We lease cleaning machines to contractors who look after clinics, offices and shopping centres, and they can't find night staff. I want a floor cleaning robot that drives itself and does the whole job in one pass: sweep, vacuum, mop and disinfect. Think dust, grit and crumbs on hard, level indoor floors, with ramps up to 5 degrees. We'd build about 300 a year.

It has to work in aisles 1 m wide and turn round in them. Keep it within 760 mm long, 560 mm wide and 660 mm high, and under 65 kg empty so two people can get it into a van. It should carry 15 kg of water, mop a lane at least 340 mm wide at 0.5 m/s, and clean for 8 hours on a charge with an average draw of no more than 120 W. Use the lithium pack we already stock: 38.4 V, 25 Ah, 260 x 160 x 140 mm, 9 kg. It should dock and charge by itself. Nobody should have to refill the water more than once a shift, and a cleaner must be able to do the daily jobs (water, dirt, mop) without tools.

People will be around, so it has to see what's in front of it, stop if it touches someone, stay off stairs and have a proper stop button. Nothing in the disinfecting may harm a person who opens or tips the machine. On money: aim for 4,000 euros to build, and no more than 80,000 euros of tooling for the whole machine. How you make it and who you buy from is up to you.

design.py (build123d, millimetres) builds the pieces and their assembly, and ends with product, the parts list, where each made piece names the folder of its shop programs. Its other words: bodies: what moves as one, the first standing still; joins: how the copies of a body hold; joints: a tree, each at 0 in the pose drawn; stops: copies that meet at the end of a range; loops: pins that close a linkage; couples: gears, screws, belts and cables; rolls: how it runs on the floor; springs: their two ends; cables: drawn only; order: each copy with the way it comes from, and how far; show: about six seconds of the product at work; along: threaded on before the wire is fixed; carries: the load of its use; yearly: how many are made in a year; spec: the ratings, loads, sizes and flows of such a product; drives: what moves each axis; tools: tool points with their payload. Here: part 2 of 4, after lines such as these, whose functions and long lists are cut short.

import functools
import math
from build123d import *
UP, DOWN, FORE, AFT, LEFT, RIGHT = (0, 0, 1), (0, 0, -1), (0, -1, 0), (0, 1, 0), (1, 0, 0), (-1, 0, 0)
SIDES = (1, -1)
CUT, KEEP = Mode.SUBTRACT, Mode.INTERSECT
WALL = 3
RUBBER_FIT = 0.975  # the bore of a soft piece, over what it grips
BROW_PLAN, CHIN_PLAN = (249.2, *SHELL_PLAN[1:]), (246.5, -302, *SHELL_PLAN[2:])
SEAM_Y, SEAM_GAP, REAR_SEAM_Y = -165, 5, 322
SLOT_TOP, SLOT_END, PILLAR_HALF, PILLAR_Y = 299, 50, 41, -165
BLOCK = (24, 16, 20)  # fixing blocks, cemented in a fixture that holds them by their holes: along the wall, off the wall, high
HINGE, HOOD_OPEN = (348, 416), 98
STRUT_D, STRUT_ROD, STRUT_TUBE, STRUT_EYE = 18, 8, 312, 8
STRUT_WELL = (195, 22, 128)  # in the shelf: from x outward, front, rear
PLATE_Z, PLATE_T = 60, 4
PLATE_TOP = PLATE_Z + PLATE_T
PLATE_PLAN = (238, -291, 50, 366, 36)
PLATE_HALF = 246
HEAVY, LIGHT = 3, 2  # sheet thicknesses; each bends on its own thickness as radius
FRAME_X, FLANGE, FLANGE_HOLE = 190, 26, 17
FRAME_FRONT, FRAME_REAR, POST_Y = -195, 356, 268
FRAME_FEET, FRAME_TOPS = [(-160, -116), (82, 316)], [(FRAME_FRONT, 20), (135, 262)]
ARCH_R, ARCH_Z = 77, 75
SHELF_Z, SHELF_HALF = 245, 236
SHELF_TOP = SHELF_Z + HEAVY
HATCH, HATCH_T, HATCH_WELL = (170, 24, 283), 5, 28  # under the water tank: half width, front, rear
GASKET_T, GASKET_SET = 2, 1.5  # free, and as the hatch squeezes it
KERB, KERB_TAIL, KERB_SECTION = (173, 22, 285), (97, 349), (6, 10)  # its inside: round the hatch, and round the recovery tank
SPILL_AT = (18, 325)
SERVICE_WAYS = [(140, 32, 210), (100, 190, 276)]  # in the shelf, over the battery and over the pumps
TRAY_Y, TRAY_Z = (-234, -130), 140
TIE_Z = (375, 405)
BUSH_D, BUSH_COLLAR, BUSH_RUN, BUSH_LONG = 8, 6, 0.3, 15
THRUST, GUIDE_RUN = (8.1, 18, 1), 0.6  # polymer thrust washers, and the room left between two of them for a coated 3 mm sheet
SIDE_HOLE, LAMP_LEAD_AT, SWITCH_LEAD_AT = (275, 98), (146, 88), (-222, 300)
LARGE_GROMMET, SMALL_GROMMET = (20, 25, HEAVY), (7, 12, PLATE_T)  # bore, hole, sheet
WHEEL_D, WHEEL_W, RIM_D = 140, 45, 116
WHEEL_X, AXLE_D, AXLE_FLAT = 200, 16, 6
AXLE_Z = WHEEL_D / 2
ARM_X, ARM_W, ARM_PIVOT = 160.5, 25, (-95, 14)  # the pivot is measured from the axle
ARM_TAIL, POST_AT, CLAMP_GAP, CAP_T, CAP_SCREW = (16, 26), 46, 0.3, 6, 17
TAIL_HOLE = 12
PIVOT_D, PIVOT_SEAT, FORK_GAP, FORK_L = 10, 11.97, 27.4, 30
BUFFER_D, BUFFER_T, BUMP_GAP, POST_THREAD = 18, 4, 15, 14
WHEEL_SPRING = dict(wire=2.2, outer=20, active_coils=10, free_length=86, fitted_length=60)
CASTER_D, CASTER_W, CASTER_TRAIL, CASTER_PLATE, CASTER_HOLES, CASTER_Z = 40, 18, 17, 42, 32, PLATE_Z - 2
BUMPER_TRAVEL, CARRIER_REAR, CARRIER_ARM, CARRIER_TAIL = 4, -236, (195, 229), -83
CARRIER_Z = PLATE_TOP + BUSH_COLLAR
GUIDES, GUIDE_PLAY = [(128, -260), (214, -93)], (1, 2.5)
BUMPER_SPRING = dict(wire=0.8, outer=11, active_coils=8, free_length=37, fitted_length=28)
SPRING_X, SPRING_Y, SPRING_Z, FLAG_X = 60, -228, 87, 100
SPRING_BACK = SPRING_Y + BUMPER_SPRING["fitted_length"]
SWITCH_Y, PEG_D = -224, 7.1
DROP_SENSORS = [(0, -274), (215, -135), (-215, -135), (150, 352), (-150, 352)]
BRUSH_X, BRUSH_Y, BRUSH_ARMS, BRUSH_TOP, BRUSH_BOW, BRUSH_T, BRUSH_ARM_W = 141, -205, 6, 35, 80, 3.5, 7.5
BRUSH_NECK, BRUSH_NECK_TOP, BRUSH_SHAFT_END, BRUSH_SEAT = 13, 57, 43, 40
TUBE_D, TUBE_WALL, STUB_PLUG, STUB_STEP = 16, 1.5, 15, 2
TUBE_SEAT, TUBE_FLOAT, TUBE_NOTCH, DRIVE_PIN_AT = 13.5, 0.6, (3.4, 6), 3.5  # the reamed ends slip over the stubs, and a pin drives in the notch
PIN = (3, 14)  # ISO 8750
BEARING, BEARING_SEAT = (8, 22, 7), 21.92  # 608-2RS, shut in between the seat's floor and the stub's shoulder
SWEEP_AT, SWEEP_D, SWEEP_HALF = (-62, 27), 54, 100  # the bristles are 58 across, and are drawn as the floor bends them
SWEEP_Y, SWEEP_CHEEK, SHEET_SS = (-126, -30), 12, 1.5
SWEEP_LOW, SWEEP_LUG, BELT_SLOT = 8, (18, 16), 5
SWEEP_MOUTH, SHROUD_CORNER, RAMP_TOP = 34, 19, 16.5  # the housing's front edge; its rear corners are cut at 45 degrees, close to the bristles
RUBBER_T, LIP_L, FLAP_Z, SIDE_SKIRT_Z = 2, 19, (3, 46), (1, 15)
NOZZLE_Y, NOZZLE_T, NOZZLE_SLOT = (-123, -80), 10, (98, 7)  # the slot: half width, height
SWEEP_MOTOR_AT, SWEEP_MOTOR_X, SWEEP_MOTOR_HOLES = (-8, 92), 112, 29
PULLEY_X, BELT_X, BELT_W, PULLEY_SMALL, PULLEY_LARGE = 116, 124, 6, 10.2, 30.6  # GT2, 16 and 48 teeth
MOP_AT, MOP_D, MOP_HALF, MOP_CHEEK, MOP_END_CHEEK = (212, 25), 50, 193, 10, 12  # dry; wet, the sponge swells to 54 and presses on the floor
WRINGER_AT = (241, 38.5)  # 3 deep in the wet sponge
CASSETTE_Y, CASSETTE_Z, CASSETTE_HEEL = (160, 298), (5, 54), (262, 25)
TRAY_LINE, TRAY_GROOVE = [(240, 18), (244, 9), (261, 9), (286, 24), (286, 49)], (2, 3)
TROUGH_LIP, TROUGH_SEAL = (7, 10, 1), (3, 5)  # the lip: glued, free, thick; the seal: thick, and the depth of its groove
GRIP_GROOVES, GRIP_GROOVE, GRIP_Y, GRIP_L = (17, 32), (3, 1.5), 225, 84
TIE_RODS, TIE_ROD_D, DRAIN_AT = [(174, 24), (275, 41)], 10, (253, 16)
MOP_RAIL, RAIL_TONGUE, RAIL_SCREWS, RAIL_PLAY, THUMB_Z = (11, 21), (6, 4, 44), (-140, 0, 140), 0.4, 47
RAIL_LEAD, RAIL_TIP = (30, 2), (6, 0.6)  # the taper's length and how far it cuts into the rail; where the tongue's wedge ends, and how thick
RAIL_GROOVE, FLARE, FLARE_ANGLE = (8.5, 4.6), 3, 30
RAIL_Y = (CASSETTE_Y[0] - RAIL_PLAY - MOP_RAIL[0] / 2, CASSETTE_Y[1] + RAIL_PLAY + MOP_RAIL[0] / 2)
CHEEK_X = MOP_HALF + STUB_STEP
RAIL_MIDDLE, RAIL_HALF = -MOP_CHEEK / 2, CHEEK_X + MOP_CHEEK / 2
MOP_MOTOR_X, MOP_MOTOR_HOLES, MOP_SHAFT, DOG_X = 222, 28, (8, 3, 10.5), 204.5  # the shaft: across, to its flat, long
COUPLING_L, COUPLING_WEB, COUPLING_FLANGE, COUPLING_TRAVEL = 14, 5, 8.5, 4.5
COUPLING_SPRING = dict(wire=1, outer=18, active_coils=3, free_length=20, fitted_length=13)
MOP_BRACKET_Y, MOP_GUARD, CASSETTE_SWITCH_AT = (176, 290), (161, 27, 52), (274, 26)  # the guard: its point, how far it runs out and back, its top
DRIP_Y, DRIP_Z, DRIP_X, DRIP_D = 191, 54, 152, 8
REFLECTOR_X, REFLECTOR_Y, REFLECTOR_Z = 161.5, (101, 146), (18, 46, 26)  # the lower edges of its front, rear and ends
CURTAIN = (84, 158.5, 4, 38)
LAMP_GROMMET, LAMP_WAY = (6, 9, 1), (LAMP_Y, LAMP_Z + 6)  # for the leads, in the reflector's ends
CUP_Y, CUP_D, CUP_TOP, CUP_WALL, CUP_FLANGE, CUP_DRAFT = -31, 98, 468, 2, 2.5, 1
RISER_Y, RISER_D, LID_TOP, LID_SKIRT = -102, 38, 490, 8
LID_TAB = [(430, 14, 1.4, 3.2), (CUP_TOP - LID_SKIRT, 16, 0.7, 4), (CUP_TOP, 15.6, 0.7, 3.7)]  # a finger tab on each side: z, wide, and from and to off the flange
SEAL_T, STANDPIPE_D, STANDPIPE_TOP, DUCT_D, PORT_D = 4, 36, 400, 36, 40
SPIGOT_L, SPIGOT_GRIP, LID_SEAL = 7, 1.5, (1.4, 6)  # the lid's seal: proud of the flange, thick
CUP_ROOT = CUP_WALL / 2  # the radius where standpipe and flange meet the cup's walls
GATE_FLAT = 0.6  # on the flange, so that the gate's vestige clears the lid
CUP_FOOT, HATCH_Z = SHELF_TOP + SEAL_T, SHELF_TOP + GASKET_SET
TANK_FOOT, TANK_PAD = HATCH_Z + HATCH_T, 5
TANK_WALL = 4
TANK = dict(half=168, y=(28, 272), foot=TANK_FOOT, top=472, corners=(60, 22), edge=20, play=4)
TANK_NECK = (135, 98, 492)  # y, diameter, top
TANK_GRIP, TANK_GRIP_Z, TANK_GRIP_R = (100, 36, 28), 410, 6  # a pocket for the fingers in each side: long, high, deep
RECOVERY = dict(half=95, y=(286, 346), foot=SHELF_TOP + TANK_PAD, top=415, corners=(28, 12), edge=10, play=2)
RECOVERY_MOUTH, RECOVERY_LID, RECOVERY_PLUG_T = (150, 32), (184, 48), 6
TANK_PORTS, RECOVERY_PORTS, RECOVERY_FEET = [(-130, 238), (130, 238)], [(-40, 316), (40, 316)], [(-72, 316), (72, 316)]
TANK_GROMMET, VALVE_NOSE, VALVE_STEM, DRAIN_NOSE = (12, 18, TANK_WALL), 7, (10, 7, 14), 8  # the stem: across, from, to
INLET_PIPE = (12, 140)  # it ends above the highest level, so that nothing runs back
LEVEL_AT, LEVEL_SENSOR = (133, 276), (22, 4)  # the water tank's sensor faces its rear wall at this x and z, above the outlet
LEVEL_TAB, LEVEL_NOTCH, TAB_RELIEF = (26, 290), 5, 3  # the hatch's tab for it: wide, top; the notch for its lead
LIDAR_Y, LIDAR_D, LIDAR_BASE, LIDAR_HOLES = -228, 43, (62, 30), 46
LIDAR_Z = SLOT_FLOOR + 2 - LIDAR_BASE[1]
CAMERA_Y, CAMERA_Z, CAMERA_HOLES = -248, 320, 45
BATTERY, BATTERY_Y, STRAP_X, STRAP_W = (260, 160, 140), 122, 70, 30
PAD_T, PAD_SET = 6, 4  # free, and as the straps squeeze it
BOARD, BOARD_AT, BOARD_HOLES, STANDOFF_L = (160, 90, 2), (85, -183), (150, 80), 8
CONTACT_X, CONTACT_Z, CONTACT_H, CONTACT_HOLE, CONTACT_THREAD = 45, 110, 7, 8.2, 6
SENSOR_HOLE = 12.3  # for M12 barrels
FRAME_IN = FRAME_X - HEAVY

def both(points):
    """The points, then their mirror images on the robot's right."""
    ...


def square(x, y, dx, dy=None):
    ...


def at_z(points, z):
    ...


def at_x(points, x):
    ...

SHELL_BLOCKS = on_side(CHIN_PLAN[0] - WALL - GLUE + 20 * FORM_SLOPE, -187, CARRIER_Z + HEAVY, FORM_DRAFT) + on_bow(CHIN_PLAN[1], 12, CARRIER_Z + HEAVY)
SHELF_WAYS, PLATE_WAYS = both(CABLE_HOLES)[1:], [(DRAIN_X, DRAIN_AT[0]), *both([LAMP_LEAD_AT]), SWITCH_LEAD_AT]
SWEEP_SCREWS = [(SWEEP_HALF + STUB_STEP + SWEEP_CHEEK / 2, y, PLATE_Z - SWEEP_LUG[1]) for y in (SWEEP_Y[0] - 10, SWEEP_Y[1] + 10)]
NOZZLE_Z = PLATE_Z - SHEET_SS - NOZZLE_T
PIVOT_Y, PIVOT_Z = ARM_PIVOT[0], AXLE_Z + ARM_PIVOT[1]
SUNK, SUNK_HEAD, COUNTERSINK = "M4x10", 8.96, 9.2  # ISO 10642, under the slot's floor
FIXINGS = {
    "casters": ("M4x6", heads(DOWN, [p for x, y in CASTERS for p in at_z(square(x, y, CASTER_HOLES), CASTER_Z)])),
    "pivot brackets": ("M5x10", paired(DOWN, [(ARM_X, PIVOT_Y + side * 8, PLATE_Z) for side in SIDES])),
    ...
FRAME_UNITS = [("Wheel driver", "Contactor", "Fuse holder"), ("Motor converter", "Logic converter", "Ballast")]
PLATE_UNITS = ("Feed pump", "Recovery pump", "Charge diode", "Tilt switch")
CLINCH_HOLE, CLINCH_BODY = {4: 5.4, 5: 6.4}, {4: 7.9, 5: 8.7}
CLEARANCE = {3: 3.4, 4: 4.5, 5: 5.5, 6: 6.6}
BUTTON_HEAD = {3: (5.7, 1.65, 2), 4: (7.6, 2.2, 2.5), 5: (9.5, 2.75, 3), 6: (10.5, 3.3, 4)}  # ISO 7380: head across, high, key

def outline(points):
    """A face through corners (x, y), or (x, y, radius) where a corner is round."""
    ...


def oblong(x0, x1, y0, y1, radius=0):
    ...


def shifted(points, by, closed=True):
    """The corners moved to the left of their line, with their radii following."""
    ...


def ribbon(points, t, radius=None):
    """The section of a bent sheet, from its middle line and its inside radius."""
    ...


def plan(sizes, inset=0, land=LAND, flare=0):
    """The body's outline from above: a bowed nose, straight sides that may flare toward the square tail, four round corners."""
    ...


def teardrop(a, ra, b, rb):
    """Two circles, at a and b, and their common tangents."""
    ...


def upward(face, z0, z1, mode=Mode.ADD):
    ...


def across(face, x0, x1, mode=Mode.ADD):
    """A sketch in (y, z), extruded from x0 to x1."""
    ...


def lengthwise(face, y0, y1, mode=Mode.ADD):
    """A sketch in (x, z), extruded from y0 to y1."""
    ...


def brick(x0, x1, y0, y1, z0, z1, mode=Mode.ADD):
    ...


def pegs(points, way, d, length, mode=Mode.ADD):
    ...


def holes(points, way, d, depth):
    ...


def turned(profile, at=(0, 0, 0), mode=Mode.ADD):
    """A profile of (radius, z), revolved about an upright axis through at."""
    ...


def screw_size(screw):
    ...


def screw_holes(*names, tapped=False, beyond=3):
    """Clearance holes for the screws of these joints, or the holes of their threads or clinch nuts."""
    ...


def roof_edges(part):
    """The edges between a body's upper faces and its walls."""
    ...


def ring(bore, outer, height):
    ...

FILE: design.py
# Frame

def make_base_plate():
    z0, z1 = PLATE_Z, PLATE_TOP
    wheel_edge, motor_edge = WHEEL_X - WHEEL_W / 2 - 3.5, 8.5 - MOP_MOTOR_X
    with BuildPart() as part:
        upward(plan(PLATE_PLAN, land=0), z0, z1)
        upward(oblong(-PLATE_HALF, PLATE_HALF, SEAM_Y + 5, REAR_SEAM_Y - 10, 4), z0, z1)
        for side in SIDES:
            upward(oblong(side * wheel_edge, side * 300, -ARCH_R, ARCH_R, 5), z0, z1, CUT)
            upward(oblong(side * (ARM_X - 22), side * 200, -48, 31, 5), z0, z1, CUT)
        upward(oblong(-300, motor_edge, MOP_AT[0] - 23, MOP_AT[0] + 23, 3), z0, z1, CUT)
        upward(oblong(BELT_X - 4, BELT_X + BELT_W + 3, -55, -12, 4), z0, z1, CUT)
        holes([(0, RISER_Y, z0)], UP, DUCT_D + 0.4, PLATE_T)
        holes(both([(BRUSH_X, BRUSH_Y, z0)]), UP, 12.3, PLATE_T)
        holes(both([(DRIP_X, DRIP_Y, z0)]), UP, CLEARANCE[6], PLATE_T)
        holes(at_z(DROP_SENSORS, z0), UP, SENSOR_HOLE, PLATE_T)
        holes(at_z(PLATE_WAYS, z0), UP, SMALL_GROMMET[1], PLATE_T)  # drain hose, leads of lamp and cassette switch
        holes([(*SPILL_AT, z0)], UP, TANK_GROMMET[1], PLATE_T)
        holes(at_z(both(SWEEP_SCREWS), z0), UP, 4, PLATE_T)
        for place in SHELL_BLOCKS:  # the key's way to the front shell's screws
            upward(Pos(0, 0, -place.position.Z) * place * oblong(-6, 6, -10, BLOCK[1] - 2, 5), z0, z1, CUT)
        with BuildSketch(Plane.XY.offset(z0)):  # slots that tighten the belt
            with Locations(*[p[:2] for p, _ in FIXINGS["sweeper bracket"][1]]):
                SlotOverall(CLEARANCE[4] + BELT_SLOT, CLEARANCE[4], rotation=90)
        extrude(amount=PLATE_T, mode=CUT)
        screw_holes("pivot brackets", "spring posts", "brush motors", "brush carrier", "lamp", "mop bracket", "frame feet", "skirts")
        screw_holes("casters", "sweeper housing", "nozzle", "mop rails", "straps", "guides", "bumper bracket", "bumper switches", "bond", *PLATE_UNITS, tapped=True)
    return part.part


def side_frame(side, units):
    """A Z-section: feet turned in on the base plate, top flanges turned out under the shelf, a post for the hood's hinge."""
    x0, x1, mid = side * FRAME_IN, side * FRAME_X, side * (FRAME_X - HEAVY / 2)
    low, high = PLATE_TOP + 2 * HEAVY + 2, SHELF_Z - 2 * HEAVY - 2
    hy, hz = HINGE
    with BuildPart() as part:
        across(outline([(FRAME_FRONT, 112, 8), (FRAME_FEET[0][0] - 8, low, 4), (FRAME_REAR, low), (FRAME_REAR, hz + 11, 8), (hy - 12, hz + 11, 8), (hy - 26, TIE_Z[1], 20), (POST_Y, SHELF_TOP + 6, 10), (POST_Y, high, 2), (FRAME_FRONT, high)]), x0, x1)
        across(oblong(-ARCH_R, ARCH_R, -50, ARCH_Z + ARCH_R, ARCH_R - 1), x0, x1, CUT)
        across(oblong(-120, 10, 177, 222, 12), x0, x1, CUT)
        for y0, y1 in FRAME_FEET:
            lengthwise(ribbon([(mid, low), (mid, PLATE_TOP + HEAVY / 2), (side * (FRAME_X - FLANGE), PLATE_TOP + HEAVY / 2)], HEAVY), y0, y1)
        for y0, y1 in FRAME_TOPS:
            lengthwise(ribbon([(mid, high), (mid, SHELF_Z - HEAVY / 2), (side * (FRAME_IN + FLANGE), SHELF_Z - HEAVY / 2)], HEAVY), y0, y1)
        if side < 0:
            holes([(x0, *SIDE_HOLE)], RIGHT, LARGE_GROMMET[1], HEAVY)  # drain hose
        screw_holes("tray")
        screw_holes("shelf", "frame feet", "hinges", "strut feet", "rear tie", *units, tapped=True)
    return part.part


def make_left_frame():
    return side_frame(1, FRAME_UNITS[0])


def make_right_frame():
    return side_frame(-1, FRAME_UNITS[1])


def make_shelf():
    z0, z1 = SHELF_Z, SHELF_TOP
    well, well_front, well_rear = STRUT_WELL
    left = [(50, -269, 20), (215, -212, 15), (215, SEAM_Y + 8, 3), (SHELF_HALF, SEAM_Y + 8, 3), (SHELF_HALF, well_front, 3),
            (well, well_front, 4), (well, well_rear, 4), (SHELF_HALF, well_rear, 3), (SHELF_HALF, FRAME_REAR + 2, 26),
            (FRAME_X + 3, FRAME_REAR + 2), (FRAME_X + 3, POST_Y - 3, 2), (FRAME_IN - 3, POST_Y - 3, 2), (FRAME_IN - 3, FRAME_REAR + 2)]
    with BuildPart() as part:
        upward(outline(left + [(-p[0], *p[1:]) for p in left[::-1]]), z0, z1)
        upward(Pos(0, LIDAR_Y) * oblong(*(way * (LIDAR_BASE[0] / 2 + 2) for way in (-1, 1, -1, 1)), 6), z0, z1, CUT)
        holes([(0, RISER_Y, z0)], UP, DUCT_D + 0.4, HEAVY)
        holes([(0, CUP_Y, z0)], UP, PORT_D, HEAVY)
        for half, front, rear in SERVICE_WAYS:
            upward(oblong(-half, half, front, rear, 8), z0, z1, CUT)
        holes(at_z([*TANK_PORTS, *RECOVERY_PORTS, SPILL_AT], z0), UP, SENSOR_HOLE, HEAVY)
        holes(at_z(SHELF_WAYS, z0), UP, LARGE_GROMMET[1], HEAVY)
        with Locations(*at_z([p for name in ("shelf", "lidar bracket") for p, _ in FIXINGS[name][1]], z1)):
            CounterSinkHole(CLEARANCE[4] / 2, COUNTERSINK / 2, HEAVY, 90)
        screw_holes("blower", "slot floor", "panel feet", "hatch", tapped=True)
    return part.part


def hatch_sheet(z0, z1):
    half, front, rear = HATCH
    upward(oblong(-half, half, front, rear, 20), z0, z1)
    holes(at_z(TANK_PORTS, z0), UP, HATCH_WELL, z1 - z0)
    screw_holes("hatch")


def make_hatch():
    """Carries the water tank, and its level sensor on a tab. With it off, battery, fuses, pumps and drivers are changed from above."""
    (x, z), (wide, top), rear, half = LEVEL_AT, LEVEL_TAB, HATCH[2], HATCH_T / 2
    root = rear - 2 * HATCH_T - 1
    with BuildPart() as part:
        hatch_sheet(HATCH_Z, TANK_FOOT)
        brick(x - wide / 2 - TAB_RELIEF, x + wide / 2 + TAB_RELIEF, root, rear, HATCH_Z, TANK_FOOT, CUT)
        across(ribbon([(root, HATCH_Z + half), (rear - half, HATCH_Z + half), (rear - half, top)], HATCH_T), x - wide / 2, x + wide / 2)
        lengthwise(teardrop((x, z), LEVEL_NOTCH / 2, (x, top), LEVEL_NOTCH / 2), rear - HATCH_T, rear, CUT)
    return part.part


def make_hatch_gasket():
    with BuildPart() as part:
        hatch_sheet(SHELF_TOP, SHELF_TOP + GASKET_T)
        for half, front, rear in SERVICE_WAYS:
            upward(oblong(-half, half, front, rear, 8), SHELF_TOP, SHELF_TOP + GASKET_T, CUT)
    return part.part


def make_drip_kerb():
    """Makes a tray of the shelf under both tanks; what is spilt leaves by a hose to the floor."""
    (half, front, rear), (tail_half, tail), (width, height) = KERB, KERB_TAIL, KERB_SECTION
    left = [(half, front, 22), (half, rear, 22), (tail_half, rear, 8), (tail_half, tail, 8)]
    inside = left + [(-x, y, r) for x, y, r in left[::-1]]
    with BuildPart() as part:
        upward(outline(shifted(inside, -width)), SHELF_TOP, SHELF_TOP + height)
        upward(outline(inside), SHELF_TOP, SHELF_TOP + height, CUT)
    return part.part


def make_lidar_seal():
    """Under the shelf, tight round the lidar's foot: it keeps splashes in the slot off the boards."""
    with BuildPart() as part:
        for grown, mode in ((6, Mode.ADD), (-1.1, CUT)):
            upward(oblong(*(way * (LIDAR_BASE[0] / 2 + grown) for way in (-1, 1, -1, 1)), 5 + grown), 0, HEAVY, mode)
    return part.part


def make_rear_tie():
    x, y = FRAME_IN - LIGHT / 2, FRAME_REAR - 3
    with BuildPart() as part:
        upward(ribbon([(-x, y - 24), (-x, y), (x, y), (x, y - 24)], LIGHT), *TIE_Z)
        screw_holes("rear tie")
    return part.part


def make_electronics_tray():
    x, z = FRAME_IN - LIGHT / 2, TRAY_Z + LIGHT / 2
    with BuildPart() as part:
        lengthwise(ribbon([(-x, z - 21), (-x, z), (x, z), (x, z - 21)], LIGHT), *TRAY_Y)
        holes(at_z(square(*BOARD_AT, *BOARD_HOLES), TRAY_Z), UP, 4.2, LIGHT)
        screw_holes("tray", "Computer", tapped=True)
    return part.part


def make_lidar_bracket():
    top, low, x = SHELF_Z - HEAVY / 2, LIDAR_Z - HEAVY / 2, LIDAR_BASE[0] / 2 + 9
    with BuildPart() as part:
        lengthwise(ribbon([(-65, top), (-x, top), (-x, low), (x, low), (x, top), (65, top)], HEAVY), LIDAR_Y - 30, LIDAR_Y + 30)
        screw_holes("lidar")
        screw_holes("lidar bracket", tapped=True)
    return part.part


def make_camera_bracket():
    y, z = CAMERA_Y + LIGHT / 2, SLOT_TOP + WALL + LIGHT / 2
    with BuildPart() as part:
        across(ribbon([(y, CAMERA_Z + 8), (y, z), (y + 21, z)], LIGHT), -42, 42)
        screw_holes("camera")
        screw_holes("camera bracket", tapped=True)
    return part.part


def make_battery_strap():
    y, top, foot = BATTERY[1] / 2 + 1 + LIGHT / 2, PAD_SET + BATTERY[2] + LIGHT / 2, LIGHT / 2
    with BuildPart() as part:
        across(ribbon([(-y - 20, foot), (-y, foot), (-y, top), (y, top), (y, foot), (y + 20, foot)], LIGHT), -STRAP_W / 2, STRAP_W / 2)
        holes([(0, side * (BATTERY[1] / 2 + 14), 0) for side in SIDES], UP, CLEARANCE[4], LIGHT)
    return part.part


def make_battery_pad():
    with BuildPart() as part:
        upward(oblong(-STRAP_W, STRAP_W, 5 - BATTERY[1] / 2, BATTERY[1] / 2 - 5, 4), 0, PAD_T)
    return part.part


def bush_profile(collar, journal, run=BUSH_RUN):
    """A spacer collar and a journal, bored for an M5 screw that draws a washer onto its end."""
    bore, r, top = CLEARANCE[5] / 2, BUSH_D / 2 - 0.02, collar + journal + run
    return [(bore, 0), (7, 0), (7, collar), (r, collar), (r, top - 0.3), (r - 0.3, top), (bore, top)]


def revolved(profile):
    with BuildPart() as part:
        turned(profile)
    return part.part


GUIDE_BUSH = bush_profile(BUSH_COLLAR - THRUST[2], HEAVY + 2 * THRUST[2], GUIDE_RUN)


def make_guide_bush():
    return revolved(GUIDE_BUSH)


def make_strut_head_bush():
    return revolved(bush_profile(BUSH_LONG - BUSH_COLLAR - HEAVY, STRUT_EYE))


def make_strut_foot_bush():
    return revolved(bush_profile(BUSH_LONG, STRUT_EYE))


CONTACT = [(0, 0.2 - WALL), (4, 0.2 - WALL), (4, 0), (11, 0), (11, CONTACT_H - 1), (10, CONTACT_H), (0, CONTACT_H)]


def make_charge_contact():
    with BuildPart() as part:
        turned(CONTACT)
        tapped_end(4, CONTACT_THREAD, 0.2 - WALL, 1)
    return part.part


def tapped_end(d, depth, z, way):
    """A blind thread on the z axis, with the tap drill's run-out and point behind it."""
    pitch = {4: 0.7, 5: 0.8}[d]
    core, run = (d - pitch) / 2, depth + 1.6 * pitch
    turned([(0, z), (d / 2, z), (d / 2, z + way * depth), (core, z + way * depth), (core, z + way * run), (0, z + way * (run + 0.6 * core))], mode=CUT)


# Wheel suspension

def make_wheel_arm():
    """About the axle's middle. The cap bears on the axle's flat and stands a little off the arm, so that it clamps."""
    (py, pz), (tail_low, tail_top), low = ARM_PIVOT, ARM_TAIL, CLAMP_GAP - AXLE_FLAT
    with BuildPart() as part:
        across(outline([(py - 12, pz - 12, 11), (-34, pz - 12, 6), (-26, low, 3), (26, low, 3), (31, tail_low, 6), (POST_AT + 14, tail_low, 3), (POST_AT + 14, tail_top, 3), (py - 12, tail_top, 11)]), -ARM_W / 2, ARM_W / 2)
        holes([(-ARM_W / 2, 0, 0)], LEFT, AXLE_D, ARM_W)
        brick(-ARM_W / 2, ARM_W / 2, -AXLE_D / 2, AXLE_D / 2, low, 0, CUT)
        holes([(-ARM_W / 2, py, pz)], LEFT, PIVOT_SEAT, ARM_W)
        holes([(0, side * CAP_SCREW, low) for side in SIDES], UP, 6, 16)
        holes([(0, POST_AT + 0.5, 0)], UP, TAIL_HOLE, 30)
    return part.part


def make_axle_cap():
    with BuildPart() as part:
        upward(oblong(-ARM_W / 2, ARM_W / 2, -CAP_SCREW - 10, CAP_SCREW + 10, 3), 0, CAP_T)
        holes([(0, side * CAP_SCREW, 0) for side in SIDES], UP, CLEARANCE[6], CAP_T)
    return part.part


def make_pivot_bracket():
    x, height = (FORK_GAP + HEAVY) / 2, PIVOT_Z - PLATE_TOP
    with BuildPart() as part:
        lengthwise(ribbon([(-x, height + 11), (-x, HEAVY / 2), (x, HEAVY / 2), (x, height + 11)], HEAVY), -FORK_L / 2, FORK_L / 2)
        holes([(-20, 0, height)], LEFT, PIVOT_D, 40)
        holes([(0, side * 8, 0) for side in SIDES], UP, CLINCH_HOLE[5], HEAVY)
    return part.part


PIN_GRIP = FORK_GAP + 2 * HEAVY + 0.4
PIVOT_PIN = [(0, -3), (7, -3), (7, 0), (4.97, 0), (4.97, PIN_GRIP), (4, PIN_GRIP), (4, PIN_GRIP + 1.1), (4.97, PIN_GRIP + 1.1), (4.97, PIN_GRIP + 3), (4.4, PIN_GRIP + 3.6), (0, PIN_GRIP + 3.6)]
POST_SEAT = AXLE_Z + ARM_TAIL[1] - PLATE_TOP
POST_HEAD = POST_SEAT + WHEEL_SPRING["fitted_length"]
SPRING_POST = [(0, 0), (4, 0), (4, POST_SEAT + BUMP_GAP), (7, POST_SEAT + BUMP_GAP), (7, POST_HEAD), (11, POST_HEAD), (11, POST_HEAD + 4), (0, POST_HEAD + 4)]


def make_pivot_pin():
    return revolved(PIVOT_PIN)


def make_spring_post():
    """Its head seats the spring, and its shoulder ends the arm's way up."""
    with BuildPart() as part:
        turned(SPRING_POST)
        tapped_end(5, POST_THREAD, 0, 1)
    return part.part


def make_arm_buffer():
    return ring(8 * RUBBER_FIT, BUFFER_D, BUFFER_T)


def coil(spring):
    return ring(spring["outer"] - 2 * spring["wire"], spring["outer"], spring["fitted_length"])


def make_wheel_spring():
    return coil(WHEEL_SPRING)


# Bumper

def make_bumper_spring():
    return coil(BUMPER_SPRING)


def make_bumper_carrier():
    """Slides on four bushes, between thrust washers. Two tabs take the springs, and two flags enter the optical switches."""
    z0, z1 = CARRIER_Z, CARRIER_Z + HEAVY
    with BuildPart() as part:
        upward(plan(CHIN_PLAN, WALL + 1, 0), z0, z1)
        brick(-300, 300, SEAM_Y - SEAM_GAP - 4, 450, z0, z1, CUT)
        upward(oblong(-CARRIER_ARM[0], CARRIER_ARM[0], CARRIER_REAR, 0, 14), z0, z1, CUT)
        for side in SIDES:
            across(ribbon([(CARRIER_REAR, z0 + HEAVY / 2), (SPRING_Y - HEAVY / 2, z0 + HEAVY / 2), (SPRING_Y - HEAVY / 2, SPRING_Z + 9)], HEAVY), side * SPRING_X - 12, side * SPRING_X + 12)
            brick(side * FLAG_X - 4, side * FLAG_X + 4, CARRIER_REAR, SWITCH_Y + 2, z0, z1)
            upward(oblong(side * CARRIER_ARM[0], side * CARRIER_ARM[1], SEAM_Y - 30, CARRIER_TAIL, 5), z0, z1)
        with BuildSketch(Plane.XY.offset(z0)):
            for (x, y), play in zip(GUIDES, GUIDE_PLAY):
                with Locations(*both([(x, y - BUMPER_TRAVEL / 2)])):
                    SlotOverall(BUSH_D + BUMPER_TRAVEL, BUSH_D + play, rotation=90)
            with Locations((DROP_SENSORS[0][0], DROP_SENSORS[0][1] - BUMPER_TRAVEL / 2)):
                Circle(14)
            with Locations(*[(x, y - BUMPER_TRAVEL / 2) for x, y in DROP_SENSORS[1:3]]):
                SlotOverall(17 + BUMPER_TRAVEL, 17, rotation=90)
        extrude(amount=HEAVY, mode=CUT)
        screw_holes("front shell")
        holes(both([(SPRING_X, SPRING_Y, SPRING_Z)]), FORE, PEG_D, HEAVY)
    return part.part


def make_bumper_bracket():
    y, z = SPRING_BACK + LIGHT / 2, PLATE_TOP + LIGHT / 2
    with BuildPart() as part:
        across(ribbon([(y, SPRING_Z + 9), (y, z), (y + 21, z)], LIGHT), -SPRING_X - 12, SPRING_X + 12)
        screw_holes("bumper bracket", "casters")  # the front caster's screws end under its foot
        holes(both([(SPRING_X, SPRING_BACK, SPRING_Z)]), AFT, PEG_D, LIGHT)
    return part.part


# Side brush

def brush_arc(radius, angle):
    return radius * math.sin(angle), BRUSH_TOP - BRUSH_BOW + radius * math.cos(angle)


def brush_bow(radius, end):
    """All that lies under the sphere of that radius, out to the angle end."""
    with BuildPart() as part:
        with BuildSketch(Plane.XZ):
            with BuildLine():
                arc = ThreePointArc(*(brush_arc(radius, angle) for angle in (0.12, end / 2, end)))
                Polyline(arc @ 1, brush_arc(0, 0), (0, (arc @ 0).Y), arc @ 0)
            make_face()
        revolve(axis=Axis.Z)
    return part.part


BRUSH_TIP = math.acos((BRUSH_BOW - BRUSH_TOP) / (BRUSH_BOW - BRUSH_T))
BRUSH_SCREW_ROOM = [(0, BRUSH_TOP - 6), (4.2, BRUSH_TOP - 6), (3.9, BRUSH_SEAT), (1.7, BRUSH_SEAT), (1.7, BRUSH_SHAFT_END), (0, BRUSH_SHAFT_END)]


def make_side_brush():
    """Six arms on a sphere, and a neck with a D-bore for the gear motor's shaft."""
    with BuildPart() as part:
        with BuildSketch(Plane.XY.offset(BRUSH_TOP + 1)):
            with PolarLocations(35, BRUSH_ARMS, start_angle=30):
                Rectangle(70, BRUSH_ARM_W)
            RegularPolygon(18, BRUSH_ARMS)
        extrude(amount=-BRUSH_TOP - 2, taper=1)
        add(brush_bow(BRUSH_BOW, BRUSH_TIP), mode=KEEP)
        add(brush_bow(BRUSH_BOW - BRUSH_T, BRUSH_TIP + 0.1), mode=CUT)
        turned([(0, BRUSH_TOP - 2), (BRUSH_NECK / 2, BRUSH_TOP - 2), (BRUSH_NECK / 2 - 0.5, BRUSH_NECK_TOP), (0, BRUSH_NECK_TOP)])
        turned(BRUSH_SCREW_ROOM, mode=CUT)
        loft([Pos(0, 0, z) * d_section(6 + 2 * play, 2.5 + play) for z, play in ((BRUSH_SHAFT_END, 0.02), (BRUSH_NECK_TOP, 0.16))], mode=CUT)
    return part.part


def d_section(d, flat):
    """A shaft's section, with its flat toward -y."""
    with BuildSketch() as sketch:
        Circle(d / 2)
        with Locations((0, -flat - d / 2)):
            Rectangle(d, d, mode=CUT)
    return sketch.face()


# Rollers: a stub stays in each cheek's bearing, and the tube slips over both. Brush and sponge are renewed with their tubes.

def roller_tube(half):
    length, (width, depth) = 2 * half - TUBE_FLOAT, TUBE_NOTCH
    with BuildPart() as part:
        add(ring(TUBE_D - 2 * TUBE_WALL, TUBE_D, length))
        for z, way in ((0, UP), (length, DOWN)):
            holes([(0, 0, z)], way, TUBE_SEAT, STUB_PLUG + 2)
        with BuildSketch(Plane.XZ):
            SlotOverall(2 * depth, width, rotation=90)
        extrude(amount=-TUBE_D, mode=CUT)
    return part.part


def make_sweeper_tube():
    return roller_tube(SWEEP_HALF)


def make_roller_tube():
    return roller_tube(MOP_HALF)


def make_sponge():
    return ring(TUBE_D, MOP_D, 2 * MOP_HALF)


def stub_profile(journal):
    """A plug for the tube, a shoulder, the bearing's k5 seat, and past it a slip fit."""
    plug, seat, end = TUBE_SEAT / 2 - 0.04, BEARING[0] / 2 + 0.002, STUB_STEP + journal
    r = seat - 0.02 * (journal > BEARING[2])
    relief = [(seat, STUB_STEP + BEARING[2]), (r, STUB_STEP + BEARING[2] + 0.5)] * (r < seat)
    return [(0, -STUB_PLUG), (plug - 1, -STUB_PLUG), (plug, 2 - STUB_PLUG), (plug, 0), (TUBE_D / 2 - 0.5, 0), (TUBE_D / 2 - 0.5, 1), (5.5, 1), (5.5, STUB_STEP), (seat, STUB_STEP),
            *relief, (r, end - 0.4), (r - 0.4, end), (0, end)]


IDLE_STUB = stub_profile(BEARING[2])
SWEEPER_STUB = stub_profile(BELT_X + BELT_W + 1 - SWEEP_HALF - STUB_STEP)
MOP_STUB = stub_profile(DOG_X + 3.5 - CHEEK_X)


def make_idle_stub():
    return revolved(IDLE_STUB)


def pinned_stub(profile, *pins):
    with BuildPart() as part:
        turned(profile)
        holes([(0, -TUBE_D / 2, z) for z in pins], AFT, PIN[0], TUBE_D)
    return part.part

def make_sweeper_stub():
    return pinned_stub(SWEEPER_STUB, -DRIVE_PIN_AT)


def make_mop_stub():
    return pinned_stub(MOP_STUB, -DRIVE_PIN_AT, DOG_X - MOP_HALF)


COUPLING = [(MOP_SHAFT[1], 0), (7, 0), (7.5, 0.5), (7.5, COUPLING_FLANGE), (9.5, COUPLING_FLANGE), (9.5, COUPLING_FLANGE + 1.3), (7.5, COUPLING_FLANGE + 1.3), (7.5, COUPLING_L - 0.8), (6.7, COUPLING_L), (MOP_SHAFT[1], COUPLING_L)]
DOG_SLOT, DOG_MOUTH, DOG_LEAD = (3.6, 4), 9.6, 0.8
COUPLING_BORE = (MOP_SHAFT[0] + 0.1, MOP_SHAFT[1] + 0.05)


def make_mop_coupling():
    """Slides on the gearmotor's flat. The cassette's cross pin pushes it back at any angle, and it springs over the pin in the first quarter turn."""
    r = DOG_MOUTH / 2
    with BuildPart() as part:
        turned(COUPLING)
        turned([(0, COUPLING_WEB), (r, COUPLING_WEB), (r, COUPLING_L - DOG_LEAD), (r + DOG_LEAD, COUPLING_L), (0, COUPLING_L)], mode=CUT)
        upward(d_section(*COUPLING_BORE), 0, COUPLING_WEB, CUT)
        with Locations((0, 0, COUPLING_L)), PolarLocations(0, 2, angular_range=180):
            Box(20, DOG_SLOT[0], 2 * DOG_SLOT[1], mode=CUT)
    return part.part


def make_coupling_spring():
    return coil(COUPLING_SPRING)


def bearing_seat(x, side, at, through):
    """A 608 seat from the inner face at x, and a relief behind it that frees the inner ring."""
    holes([(x, *at)], (side, 0, 0), BEARING_SEAT, BEARING[2])
    holes([(x, *at)], (side, 0, 0), 17, 20 if through else BEARING[2] + 1)


def make_sweeper_housing():
    """The bristles sweep litter aft up the ramp, carry it round under the roof, and throw it forward into the nozzle."""
    half, t = SWEEP_HALF + STUB_STEP - 0.4, SHEET_SS
    front, rear, roof = SWEEP_Y[0] + t / 2, SWEEP_Y[1] - t / 2, PLATE_Z - t / 2
    with BuildPart() as part:
        across(ribbon([(front, SWEEP_MOUTH), (front, roof), (rear - SHROUD_CORNER, roof), (rear, roof - SHROUD_CORNER), (rear, RAMP_TOP), (rear - RAMP_TOP + SWEEP_LOW, SWEEP_LOW)], t), -half, half)
        holes([(0, RISER_Y, PLATE_Z)], DOWN, DUCT_D - 4, t)
        screw_holes("sweeper housing", "nozzle")
    return part.part


def nozzle_room():
    """A fan from the slot at the bristles to the duct, which runs on past the nozzle's rear edge."""
    half, rear, r = NOZZLE_SLOT[0], NOZZLE_Y[1], DUCT_D / 2 - 2
    slant = math.atan2(rear - RISER_Y, half) + math.asin(r / math.hypot(half, rear - RISER_Y))
    return outline([(0, RISER_Y - r / math.cos(slant), r), (half + 30, rear + 30 * math.tan(slant)), (-half - 30, rear + 30 * math.tan(slant))])


def make_sweeper_nozzle():
    """The housing's roof closes it. All the air passes its slot, at 7 m/s."""
    half, top = SWEEP_HALF + STUB_STEP - 0.4, NOZZLE_Z + NOZZLE_T
    with BuildPart() as part:
        upward(oblong(-half, half, *NOZZLE_Y, 1), NOZZLE_Z, top)
        upward(nozzle_room(), top - NOZZLE_SLOT[1], top, CUT)
        screw_holes("nozzle")
    return part.part


def sweeper_cheek(side):
    """Two lugs take screws from below. The right cheek has thumb screws: with it off, the roller slips off its stub and out under the flap."""
    (front, rear), x, lug, under = SWEEP_Y, SWEEP_HALF + STUB_STEP, SWEEP_LUG[0], PLATE_Z - SWEEP_LUG[1]
    with BuildPart() as part:
        across(outline([(front, SWEEP_LOW, 10), (rear, SWEEP_LOW, 4), (rear, under, 3.5), (rear + lug, under, 2), (rear + lug, PLATE_Z, 1),
                        (front - lug, PLATE_Z, 1), (front - lug, under, 2), (front, under, 3.5)]), side * x, side * (x + SWEEP_CHEEK))
        bearing_seat(side * x, side, SWEEP_AT, side > 0)
        holes(both(SWEEP_SCREWS), UP, CLEARANCE[4], SWEEP_LUG[1])
    return part.part


def make_left_sweeper_cheek():
    return sweeper_cheek(1)


def make_right_sweeper_cheek():
    return sweeper_cheek(-1)


def blade(half, z0, z1, t=RUBBER_T):
    with BuildPart() as part:
        lengthwise(oblong(-half, half, z0, z1, 1), 0, t)
    return part.part


def make_sweeper_lip():
    """Carries the ramp on down to the floor."""
    return blade(SWEEP_HALF + 1, 0, LIP_L)


def make_sweeper_flap():
    """Yields to litter. With the side skirts it leaves 800 mm2 open, so the air comes in along the floor at 12 m/s."""
    return blade(SWEEP_HALF + 1, *FLAP_Z)


def make_sweeper_skirt():
    return blade((SWEEP_Y[1] - SWEEP_Y[0]) / 2, *SIDE_SKIRT_Z)


def make_sweeper_bracket():
    (y, z), x, foot = SWEEP_MOTOR_AT, SWEEP_MOTOR_X + LIGHT / 2, PLATE_TOP + LIGHT / 2
    with BuildPart() as part:
        lengthwise(ribbon([(x, z + 20), (x, foot), (x - 21, foot)], LIGHT), y - 29, y + 29)
        brick(x - 21, x + LIGHT, y - 29, y - 4, PLATE_TOP, PLATE_TOP + 3 * LIGHT, CUT)  # clears the cheek's screw
        holes([(SWEEP_MOTOR_X, y, z)], LEFT, 17.8, LIGHT)
        screw_holes("sweeper motor")
        screw_holes("sweeper bracket", tapped=True)
    return part.part


def make_duct():
    return ring(DUCT_D - 4, DUCT_D, SHELF_TOP - 0.5 - PLATE_Z)


# Mop cassette

def tray_groove():
    """The trough's section, as wide as the cutter and with round ends."""
    r = TRAY_GROOVE[0] / 2
    with BuildSketch() as sketch:
        add(ribbon(TRAY_LINE, TRAY_GROOVE[0], SHEET_SS * 1.5 - r))
        with Locations(TRAY_LINE[0], TRAY_LINE[-1]):
            Circle(r)
    return sketch.face()


def mop_cheek_seats(side, groove):
    bearing_seat(side * CHEEK_X, side, MOP_AT, side < 0)
    bearing_seat(side * CHEEK_X, side, WRINGER_AT, False)
    across(tray_groove(), side * CHEEK_X, side * (CHEEK_X + groove), CUT)


GROOVE_Z, FLARE_DEPTH = RAIL_TONGUE[2] + RAIL_TONGUE[1] / 2, FLARE / math.tan(math.radians(FLARE_ANGLE))


def make_inner_cheek():
    """Rides on the rails' tongues, and passes under the drip bar. Its leading face is flared at the grooves and at both edges."""
    (front, rear), (low, top), (depth, width) = CASSETTE_Y, CASSETTE_Z, RAIL_GROOVE
    x0, x1, r = -CHEEK_X - MOP_CHEEK, -CHEEK_X, width / 2
    with BuildPart() as part:
        across(outline([(front, low, 6), (CASSETTE_HEEL[0], low, 8), (rear, CASSETTE_HEEL[1], 6), (rear, top - 1, 2), (front, top - 1, 2)]), x0, x1)
        for y, way in zip(CASSETTE_Y, SIDES):
            end = y + way * (depth - r)
            across(teardrop((y - way * r, GROOVE_Z), r, (end, GROOVE_Z), r), x0, x1, CUT)
            loft([Plane.YZ.offset(x) * teardrop((y - way * r, GROOVE_Z), wide, (end, GROOVE_Z), wide) for x, wide in ((x0, r + FLARE), (x0 + FLARE_DEPTH, r))], ruled=True, mode=CUT)
            upward(outline([(x0, y), (x0, y + way * FLARE), (x0 + FLARE_DEPTH, y)]), low, top, CUT)
        across(oblong(DRIP_Y - 8, DRIP_Y + 8, DRIP_Z - 8, top + 10, 4), x0, x1, CUT)
        mop_cheek_seats(-1, TRAY_GROOVE[1])
        holes([(x0, *DRAIN_AT)], LEFT, 8, MOP_CHEEK)
        screw_holes("inner cheek")
    return part.part


def make_outer_cheek():
    """The cassette's face, with two ears for the thumb screws. Two knobs are its pull; with them off, it comes away and frees the sponge."""
    (front, rear), (low, top), ear = CASSETTE_Y, CASSETTE_Z, MOP_RAIL[0] + 2
    x0, x1, under = CHEEK_X, CHEEK_X + MOP_END_CHEEK, THUMB_Z - 7
    with BuildPart() as part:
        across(outline([(front, low, 6), (CASSETTE_HEEL[0], low, 8), (rear, CASSETTE_HEEL[1], 6), (rear, under, 3.5), (rear + ear, under, 4), (rear + ear, top, 4), (front - ear, top, 4), (front - ear, under, 4), (front, under, 3.5)]), x0, x1)
        mop_cheek_seats(1, TROUGH_SEAL[1])
        with BuildSketch(Plane.YZ.offset(x1)):
            with Locations(*[(GRIP_Y, z) for z in GRIP_GROOVES]):
                SlotOverall(GRIP_L, GRIP_GROOVE[0])
        extrude(amount=-GRIP_GROOVE[1], mode=CUT)
        holes(at_x([(y, THUMB_Z) for y in RAIL_Y] + TIE_RODS, x0), LEFT, CLEARANCE[4], MOP_END_CHEEK)
    return part.part


def make_mop_trough():
    half = CHEEK_X + TRAY_GROOVE[1] - 0.2
    with BuildPart() as part:
        across(ribbon(TRAY_LINE, SHEET_SS), -half, half)
    return part.part


def make_trough_lip():
    """The sponge rises past it into the wringer, so the water comes out under the nip and runs over the lip into the trough."""
    glued, free, t = TROUGH_LIP
    return blade(CHEEK_X, -glued, free, t)


def make_trough_seal():
    """In the outer cheek's groove; the trough's end squeezes it by a quarter."""
    with BuildPart() as part:
        across(tray_groove(), CHEEK_X + TROUGH_SEAL[1] - TROUGH_SEAL[0], CHEEK_X + TROUGH_SEAL[1])
    return part.part


def make_tie_rod():
    with BuildPart() as part:
        pegs([(0, 0, 0)], UP, TIE_ROD_D, 2 * CHEEK_X)
        tapped_end(4, 12, 0, 1)
        tapped_end(4, 12, 2 * CHEEK_X, -1)
    return part.part


def rail_section():
    """In (y, z) about the rail's middle; the tongue points toward the cassette."""
    (w, h), (depth, height, z) = MOP_RAIL, RAIL_TONGUE
    return [(-w / 2, PLATE_Z - h), (w / 2, PLATE_Z - h), (w / 2, z), (w / 2 + depth, z), (w / 2 + depth, z + height), (w / 2, z + height), (w / 2, PLATE_Z), (-w / 2, PLATE_Z)]


def make_mop_rail():
    """Where the cassette enters, rail and tongue taper, and the tongue thins to a wedge."""
    (w, h), (depth, height, _), (lead, back), (short, tip) = MOP_RAIL, RAIL_TONGUE, RAIL_LEAD, RAIL_TIP
    start = RAIL_HALF - lead
    with BuildPart() as part:
        across(outline(rail_section()), -RAIL_HALF, RAIL_HALF)
        upward(outline([(start, w / 2 + depth), (RAIL_HALF, w / 2 - back), (RAIL_HALF, w / 2 + depth)]), PLATE_Z - h, PLATE_Z, CUT)
        for way in SIDES:
            edge = GROOVE_Z + way * height / 2
            lengthwise(outline([(start, edge), (RAIL_HALF - short, GROOVE_Z + way * tip / 2), (RAIL_HALF - short, edge)]), w / 2, w / 2 + depth, CUT)
        holes([(x, 0, PLATE_Z) for x in RAIL_SCREWS], DOWN, CLEARANCE[4], h)
        holes([(RAIL_HALF, 0, THUMB_Z)], RIGHT, 4, 11)
    return part.part


def make_rear_mop_rail():
    with BuildPart() as part:
        mirror(make_mop_rail(), Plane.XZ)
    return part.part


def make_mop_bracket():
    """Its front is folded out and back, as a guard that turns obstacles away from the gearbox."""
    (front, rear), (point, reach, guard_top), low = MOP_BRACKET_Y, MOP_GUARD, CASSETTE_Z[0]
    x, top = HEAVY / 2 - MOP_MOTOR_X, PLATE_Z - HEAVY / 2
    with BuildPart() as part:
        lengthwise(ribbon([(x, low), (x, top), (FLANGE - MOP_MOTOR_X, top)], HEAVY), front, rear)
        upward(ribbon([(x, front), (x, point), (x - reach, point + reach)], HEAVY), low, guard_top)
        holes([(-MOP_MOTOR_X, *MOP_AT)], LEFT, COUPLING_SPRING["outer"] + 4, HEAVY)
        holes(at_x([DRAIN_AT, CASSETTE_SWITCH_AT], -MOP_MOTOR_X), LEFT, SENSOR_HOLE + 0.7, HEAVY)
        screw_holes("mop motor")
        screw_holes("mop bracket", tapped=True)
    return part.part


DRIP_HALF, DRIP_HOLES, DRIP_HOLE = DRIP_X - 3, [34 * k for k in range(-4, 5)], 0.8


def make_drip_bar():
    with BuildPart() as part:
        pegs([(-DRIP_HALF, 0, 0)], LEFT, DRIP_D, 2 * DRIP_HALF)
        holes([(-DRIP_HALF, 0, 0)], LEFT, DRIP_D - 2, 2 * DRIP_HALF)
        holes([(x, 0, 0) for x in DRIP_HOLES], DOWN, DRIP_HOLE, DRIP_D)
    return part.part


def make_lamp_reflector():
    """Closed in front and at both ends. Its rear lip is short, so that the light reaches the sponge as well as the floor."""
    (front, rear), (front_low, rear_low, end_low), x, roof = REFLECTOR_Y, REFLECTOR_Z, REFLECTOR_X, PLATE_Z - 0.5
    with BuildPart() as part:
        across(ribbon([(front, front_low), (front, roof), (rear, roof), (rear, rear_low)], 1), 3 - x, x - 3)
        lengthwise(ribbon([(-x, end_low), (-x, roof), (x, roof), (x, end_low)], 1), front + 3, rear - 3)
        holes([(-x - 1, *LAMP_WAY)], LEFT, LAMP_GROMMET[1], 2 * x + 2)
        screw_holes("lamp")
    return part.part


def make_lamp_curtain():
    """From the reflector's end down to the floor and back to the cassette: no direct light leaves at the sides."""
    front, rear, low, top = CURTAIN
    with BuildPart() as part:
        across(oblong(front, rear, low, top, 2), 0, RUBBER_T)
    return part.part


# Dust box: air rises in the front tube, drops its dirt in the cup, and leaves down the standpipe through the filter

def dust_rim(grown=0):
    return teardrop((0, CUP_Y), CUP_D / 2 + CUP_FLANGE + grown, (0, RISER_Y), RISER_D / 2 + CUP_FLANGE + grown)


def taper(height):
    return height * math.tan(math.radians(CUP_DRAFT))


SPIGOT_END = CUP_FOOT - SPIGOT_L
SPIGOTS = [(CUP_Y, STANDPIPE_D / 2), (RISER_Y, RISER_D / 2 - taper(CUP_TOP - CUP_FOOT))]


def cup_room():
    """The hollows that open upward: the cup round its standpipe, and the riser."""
    floor, r, pipe = CUP_FOOT + CUP_WALL, CUP_D / 2 - CUP_WALL, STANDPIPE_D / 2
    with BuildPart() as part:
        turned([(pipe, floor, CUP_ROOT), (r - taper(CUP_TOP - floor), floor, 3), (r, CUP_TOP), (0, CUP_TOP), (0, STANDPIPE_TOP), (pipe - taper(STANDPIPE_TOP - floor), STANDPIPE_TOP)], (0, CUP_Y, 0))
        turned([(0, SPIGOT_END), (RISER_D / 2 - CUP_WALL - taper(CUP_TOP - SPIGOT_END), SPIGOT_END), (RISER_D / 2 - CUP_WALL, CUP_TOP), (0, CUP_TOP)], (0, RISER_Y, 0))
    return part.part


def make_dust_cup():
    under, bore, flat = CUP_TOP - CUP_WALL, STANDPIPE_D / 2 - CUP_WALL, CUP_Y + CUP_D / 2 + CUP_FLANGE - GATE_FLAT
    with BuildPart() as part:
        loft([Pos(0, 0, under) * dust_rim(-0.04), Pos(0, 0, CUP_TOP) * dust_rim()])
        across(outline([(flat - 0.04, under), (flat + 2, under), (flat + 2, CUP_TOP), (flat, CUP_TOP)]), -12, 12, CUT)
        for y, d, corner in ((CUP_Y, CUP_D, 5), (RISER_Y, RISER_D, 0)):
            turned([(0, CUP_FOOT), (d / 2 - taper(CUP_TOP - CUP_FOOT), CUP_FOOT, corner), (d / 2, CUP_TOP), (0, CUP_TOP)], (0, y, 0))
        for y, r in SPIGOTS:
            turned([(0, SPIGOT_END), (r - 1, SPIGOT_END), (r - taper(SPIGOT_L - 2), SPIGOT_END + 2), (r, CUP_FOOT), (0, CUP_FOOT)], (0, y, 0))
        circles = part.edges().filter_by(GeomType.CIRCLE)
        under_flange = [edge for edge in circles if abs(edge.center().Z - under) < 0.01 and edge.is_closed]
        under_floor = [edge for edge in circles if abs(edge.center().Z - CUP_FOOT) < 0.01 and abs(edge.radius - STANDPIPE_D / 2) < 0.01]
        fillet(under_flange + under_floor, CUP_ROOT)
        add(cup_room(), mode=CUT)
        turned([(0, SPIGOT_END), (bore + taper(SPIGOT_L), SPIGOT_END), (bore - taper(STANDPIPE_TOP - CUP_FOOT), STANDPIPE_TOP), (0, STANDPIPE_TOP)], (0, CUP_Y, 0), CUT)
    return part.part


def lid_body(inset=0):
    with BuildPart() as part:
        loft([Pos(0, 0, CUP_TOP - LID_SKIRT) * dust_rim(2.3 - inset), Pos(0, 0, LID_TOP - min(inset, 2.5)) * dust_rim(1.3 - inset)], ruled=True)
        fillet(roof_edges(part.part), 5 - inset)
    return part.part


def lid_room():
    with BuildPart() as part:
        add(lid_body(3.4))
        loft([Pos(0, 0, CUP_TOP - LID_SKIRT) * dust_rim(0.45), Pos(0, 0, CUP_TOP) * dust_rim(0.25)])
    return part.part


def make_dust_lid():
    r = CUP_D / 2 + CUP_FLANGE
    with BuildPart() as part:
        add(lid_body())
        add(lid_room(), mode=CUT)
        for side in SIDES:
            loft([Pos(0, CUP_Y, z) * oblong(side * (r + inner), side * (r + outer), -wide / 2, wide / 2) for z, wide, inner, outer in LID_TAB], ruled=True)
    return part.part


def make_lid_seal():
    """Under the cup's flange; the lid's skirt squeezes it by a quarter of its width."""
    with BuildPart() as part:
        upward(dust_rim(LID_SEAL[0]), 0, LID_SEAL[1])
        upward(dust_rim(-CUP_FLANGE), 0, LID_SEAL[1], CUT)
    return part.part


def make_dust_seal():
    """Its two holes grip the cup's spigots."""
    with BuildPart() as part:
        upward(teardrop((0, CUP_Y), 44, (0, RISER_Y), 23), 0, SEAL_T)
        for y, r in SPIGOTS:
            holes([(0, y, 0)], UP, round(2 * (r - SPIGOT_GRIP), 1), SEAL_T)
    return part.part


def make_blower_seal():
    return ring(PORT_D + 2, 70, HEAVY)


# Tanks

def tank_plan(tank, inset=0):
    half, (front, rear), (nose, tail) = tank["half"] - inset, tank["y"], tank["corners"]
    left = [(half, front + inset, nose - inset), (half, rear - inset, tail - inset)]
    return outline(left + [(-x, y, r) for x, y, r in left[::-1]])


def tank_box(tank, inset):
    with BuildPart() as part:
        upward(tank_plan(tank, inset), tank["foot"] + inset, tank["top"] - inset)
        fillet(part.faces().filter_by(Axis.Z).edges(), tank["edge"] - inset)
    return part.part


def recovery_tank_body(inset=0):
    return tank_box(RECOVERY, inset)


def water_tank_body(inset=0):
    (neck_y, neck_d, neck_top), (length, height, depth), half = TANK_NECK, TANK_GRIP, TANK["half"]
    roof, r, blend = TANK["top"] - inset, neck_d / 2 - inset, 1 + inset
    pocket = lambda grown: Pos(sum(TANK["y"]) / 2, TANK_GRIP_Z) * oblong(-length / 2 - grown, length / 2 + grown, -height / 2 - grown, height / 2 + grown, 14 + grown)
    with BuildPart() as part:
        add(tank_box(TANK, inset))
        for side in SIDES:
            floor, mouth = side * (half - depth - inset), side * (half - inset)
            extrude(Plane.YZ.offset(mouth) * pocket(inset), depth, (-side, 0, 0), taper=2, mode=CUT)
            for x, radius in ((floor, TANK_GRIP_R + inset), (mouth, TANK_GRIP_R - inset)):
                rim = [edge for edge in part.edges() if abs(edge.center().X - x) + edge.bounding_box().size.X < 0.01]
                fillet([edge for edge in rim if abs(edge.center().Z - TANK_GRIP_Z) < height], radius)
        turned([(0, roof - 1), (r + blend + 0.5, roof - 1), (r + blend + 0.5, roof), (r, roof, blend), (r, neck_top - inset), (0, neck_top - inset)], (0, neck_y, 0))
    return part.part


def make_water_tank():
    neck_y, neck_d, neck_top = TANK_NECK
    with BuildPart() as part:
        add(water_tank_body())
        add(water_tank_body(TANK_WALL), mode=CUT)
        holes(at_z(TANK_PORTS, TANK["foot"]), UP, TANK_GROMMET[1], TANK_WALL)
        holes([(0, neck_y, neck_top)], DOWN, neck_d - 2 * TANK_WALL - 2, TANK_WALL)
    return part.part


def recovery_slot(length, width):
    y = sum(RECOVERY["y"]) / 2
    return oblong(-length / 2, length / 2, y - width / 2, y + width / 2, width / 2 - 4)


def make_recovery_tank():
    """Its long mouth is its grip, and lets a brush in and the filter out."""
    with BuildPart() as part:
        add(recovery_tank_body())
        add(recovery_tank_body(TANK_WALL), mode=CUT)
        holes(at_z(RECOVERY_PORTS, RECOVERY["foot"]), UP, TANK_GROMMET[1], TANK_WALL)
        upward(recovery_slot(*RECOVERY_MOUTH), RECOVERY["top"] - TANK_WALL, RECOVERY["top"], CUT)
    return part.part


def vented(face, z0, z1):
    with BuildPart() as part:
        upward(face, z0, z1)
        holes([(0, sum(RECOVERY["y"]) / 2, z0)], UP, 5, z1 - z0)
    return part.part


def make_recovery_lid():
    return vented(recovery_slot(*RECOVERY_LID), RECOVERY["top"], RECOVERY["top"] + WALL)


def make_recovery_lid_seal():
    return vented(recovery_slot(*(size + 2.2 for size in RECOVERY_MOUTH)), RECOVERY["top"] - RECOVERY_PLUG_T, RECOVERY["top"])


def make_inlet_pipe():
    return ring(VALVE_STEM[0], *INLET_PIPE)


def make_cleaning_board():
    with BuildPart() as part:
        with BuildSketch():
            RectangleRounded(*BOARD[:2], 3)
            with Locations(*square(0, 0, *BOARD_HOLES)):
                Circle(1.6, mode=CUT)
        extrude(amount=BOARD[2])
    return part.part


# Bought parts, to their catalogue sizes

def hexagon(af, z0, z1, mode=Mode.ADD):
    with BuildSketch() as sketch:
        RegularPolygon(af / 2, 6, major_radius=False)
    upward(sketch.face(), z0, z1, mode)


@functools.cache
def make_screw(screw):
    d, length = screw_size(screw)
    head, height, key = BUTTON_HEAD[d]
    with BuildPart() as part:
        turned([(0, -length), (0.39 * d, -length), (d / 2, 0.12 * d - length), (d / 2, 0), (head / 2, 0), (head / 2, 0.15 * height), (0.42 * head, 0.55 * height, head / 3), (0.22 * head + 0.3, height), (0, height)])
        hexagon(key, 0.35 * height, height, CUT)
    return part.part


@functools.cache
def make_sunk_screw():
    (d, length), r = screw_size(SUNK), SUNK_HEAD / 2
    with BuildPart() as part:
        turned([(0, -length), (0.39 * d, -length), (d / 2, 0.12 * d - length), (d / 2, d / 2 - r), (r, 0), (0, 0)])
        hexagon(BUTTON_HEAD[d][2], -1.5, 0, CUT)
    return part.part


def make_set_screw(d, length):
    with BuildPart() as part:
        turned([(0, -length), (0.39 * d, -length), (d / 2, 0.12 * d - length), (d / 2, 0), (0, 0)])
        hexagon(d / 2, -0.4 * length, 0, CUT)
    return part.part


def make_thumb_screw(head=12, neck=4):
    return revolved([(0, -20), (2, -20), (2, 0), (4, 0), (4, neck), (head / 2, neck), (head / 2, neck + 4, 0.5), (0, neck + 4)])


def make_nut(d, af, height):
    with BuildPart() as part:
        hexagon(af, 0, height)
        holes([(0, 0, 0)], UP, d, height)
    return part.part


@functools.cache
def make_clinch_nut(d):
    shank, body = CLINCH_HOLE[d] / 2, CLINCH_BODY[d] / 2
    return revolved([(d / 2, -0.9), (shank, -0.9), (shank, 0), (body, 0), (body, 2), (d / 2, 2)])


def make_gland():
    with BuildPart() as part:
        turned([(0, -8), (6, -8), (6, 5.5), (8.4, 5.5), (8.4, 16), (6, 22), (0, 22)])
        hexagon(15, 0, 3.5)
        holes([(0, 0, -8)], UP, 6.5, 30)
    return part.part


def make_e_clip():
    with BuildPart() as part:
        add(ring(8, 16, 1))
        brick(0, 10, -3.4, 3.4, 0, 1, CUT)
    return part.part


def make_dog_pin():
    """Drawn nearly as fitted; it is 3.2 across when free."""
    r, length = PIN[0] / 2 + 0.03, PIN[1]
    return revolved([(0.75, 0), (1.3, 0), (r, 0.6), (r, length - 0.6), (1.3, length), (0.75, length)])


def make_plain_bearing():
    return revolved([(5, -9), (5.7, -9), (6, -8.6), (6, 0), (9, 0), (9, 1), (5, 1)])


def make_hub_stator():
    """Along z, which points outboard; the axle's flat faces -y."""
    with BuildPart() as part:
        upward(d_section(AXLE_D, AXLE_FLAT), ARM_X - ARM_W / 2 - WHEEL_X - 2, -26)
        turned([(0, -26), (10, -26), (10, -15), (50, -15), (50, 12), (0, 12)])
    return part.part


def make_hub_rotor():
    r, w = RIM_D / 2, WHEEL_W / 2
    return revolved([(10.05, -w + 2), (r - 6, -w + 2), (r - 4, -w), (r, -w), (r, w), (r - 10, w, 3), (r - 16, w - 5, 4), (0, w - 5), (0, 12.5), (50.5, 12.5), (50.5, -15.5), (10.05, -15.5)])


def make_tyre():
    r, w = WHEEL_D / 2, WHEEL_W / 2
    return revolved([(RUBBER_FIT * RIM_D / 2, -w), (r, -w, 9), (r, w, 9), (RUBBER_FIT * RIM_D / 2, w)])


def make_caster_plate():
    """A caster's plate and fork have the floor under the swivel as their origin, its wheel has its own middle."""
    with BuildPart() as part:
        upward(oblong(*(way * CASTER_PLATE / 2 for way in (-1, 1, -1, 1)), 4), CASTER_Z, PLATE_Z)
        holes(at_z(square(0, 0, CASTER_HOLES), PLATE_Z), DOWN, CLEARANCE[4], PLATE_Z - CASTER_Z)
        turned([(0, 46.5), (6, 46.5), (6, 48), (4, 48), (4, 54), (14, 54), (14, CASTER_Z), (0, CASTER_Z)])
    return part.part


def make_caster_fork():
    axle = CASTER_D / 2
    with BuildPart() as part:
        across(outline([(-11, 53.9), (-11, 44, 4), (CASTER_TRAIL - 4, axle - 6, 5), (CASTER_TRAIL + 6, axle - 5, 5), (CASTER_TRAIL + 2, 42, 8), (12, 53.9)]), -11.5, 11.5)
        brick(-CASTER_W / 2 - 0.5, CASTER_W / 2 + 0.5, -20, 40, 0, 48.1, CUT)
        turned([(4.05, 48.1), (14, 48.1), (14, 53.9), (4.05, 53.9)])
        holes([(0, 0, 48)], UP, 8.1, 6)
        pegs([(-12, CASTER_TRAIL, axle)], LEFT, 5, 24)
    return part.part


def make_caster_wheel():
    r, w = CASTER_D / 2, CASTER_W / 2
    return revolved([(2.55, -w), (r, -w, 5), (r, w, 5), (2.55, w)])
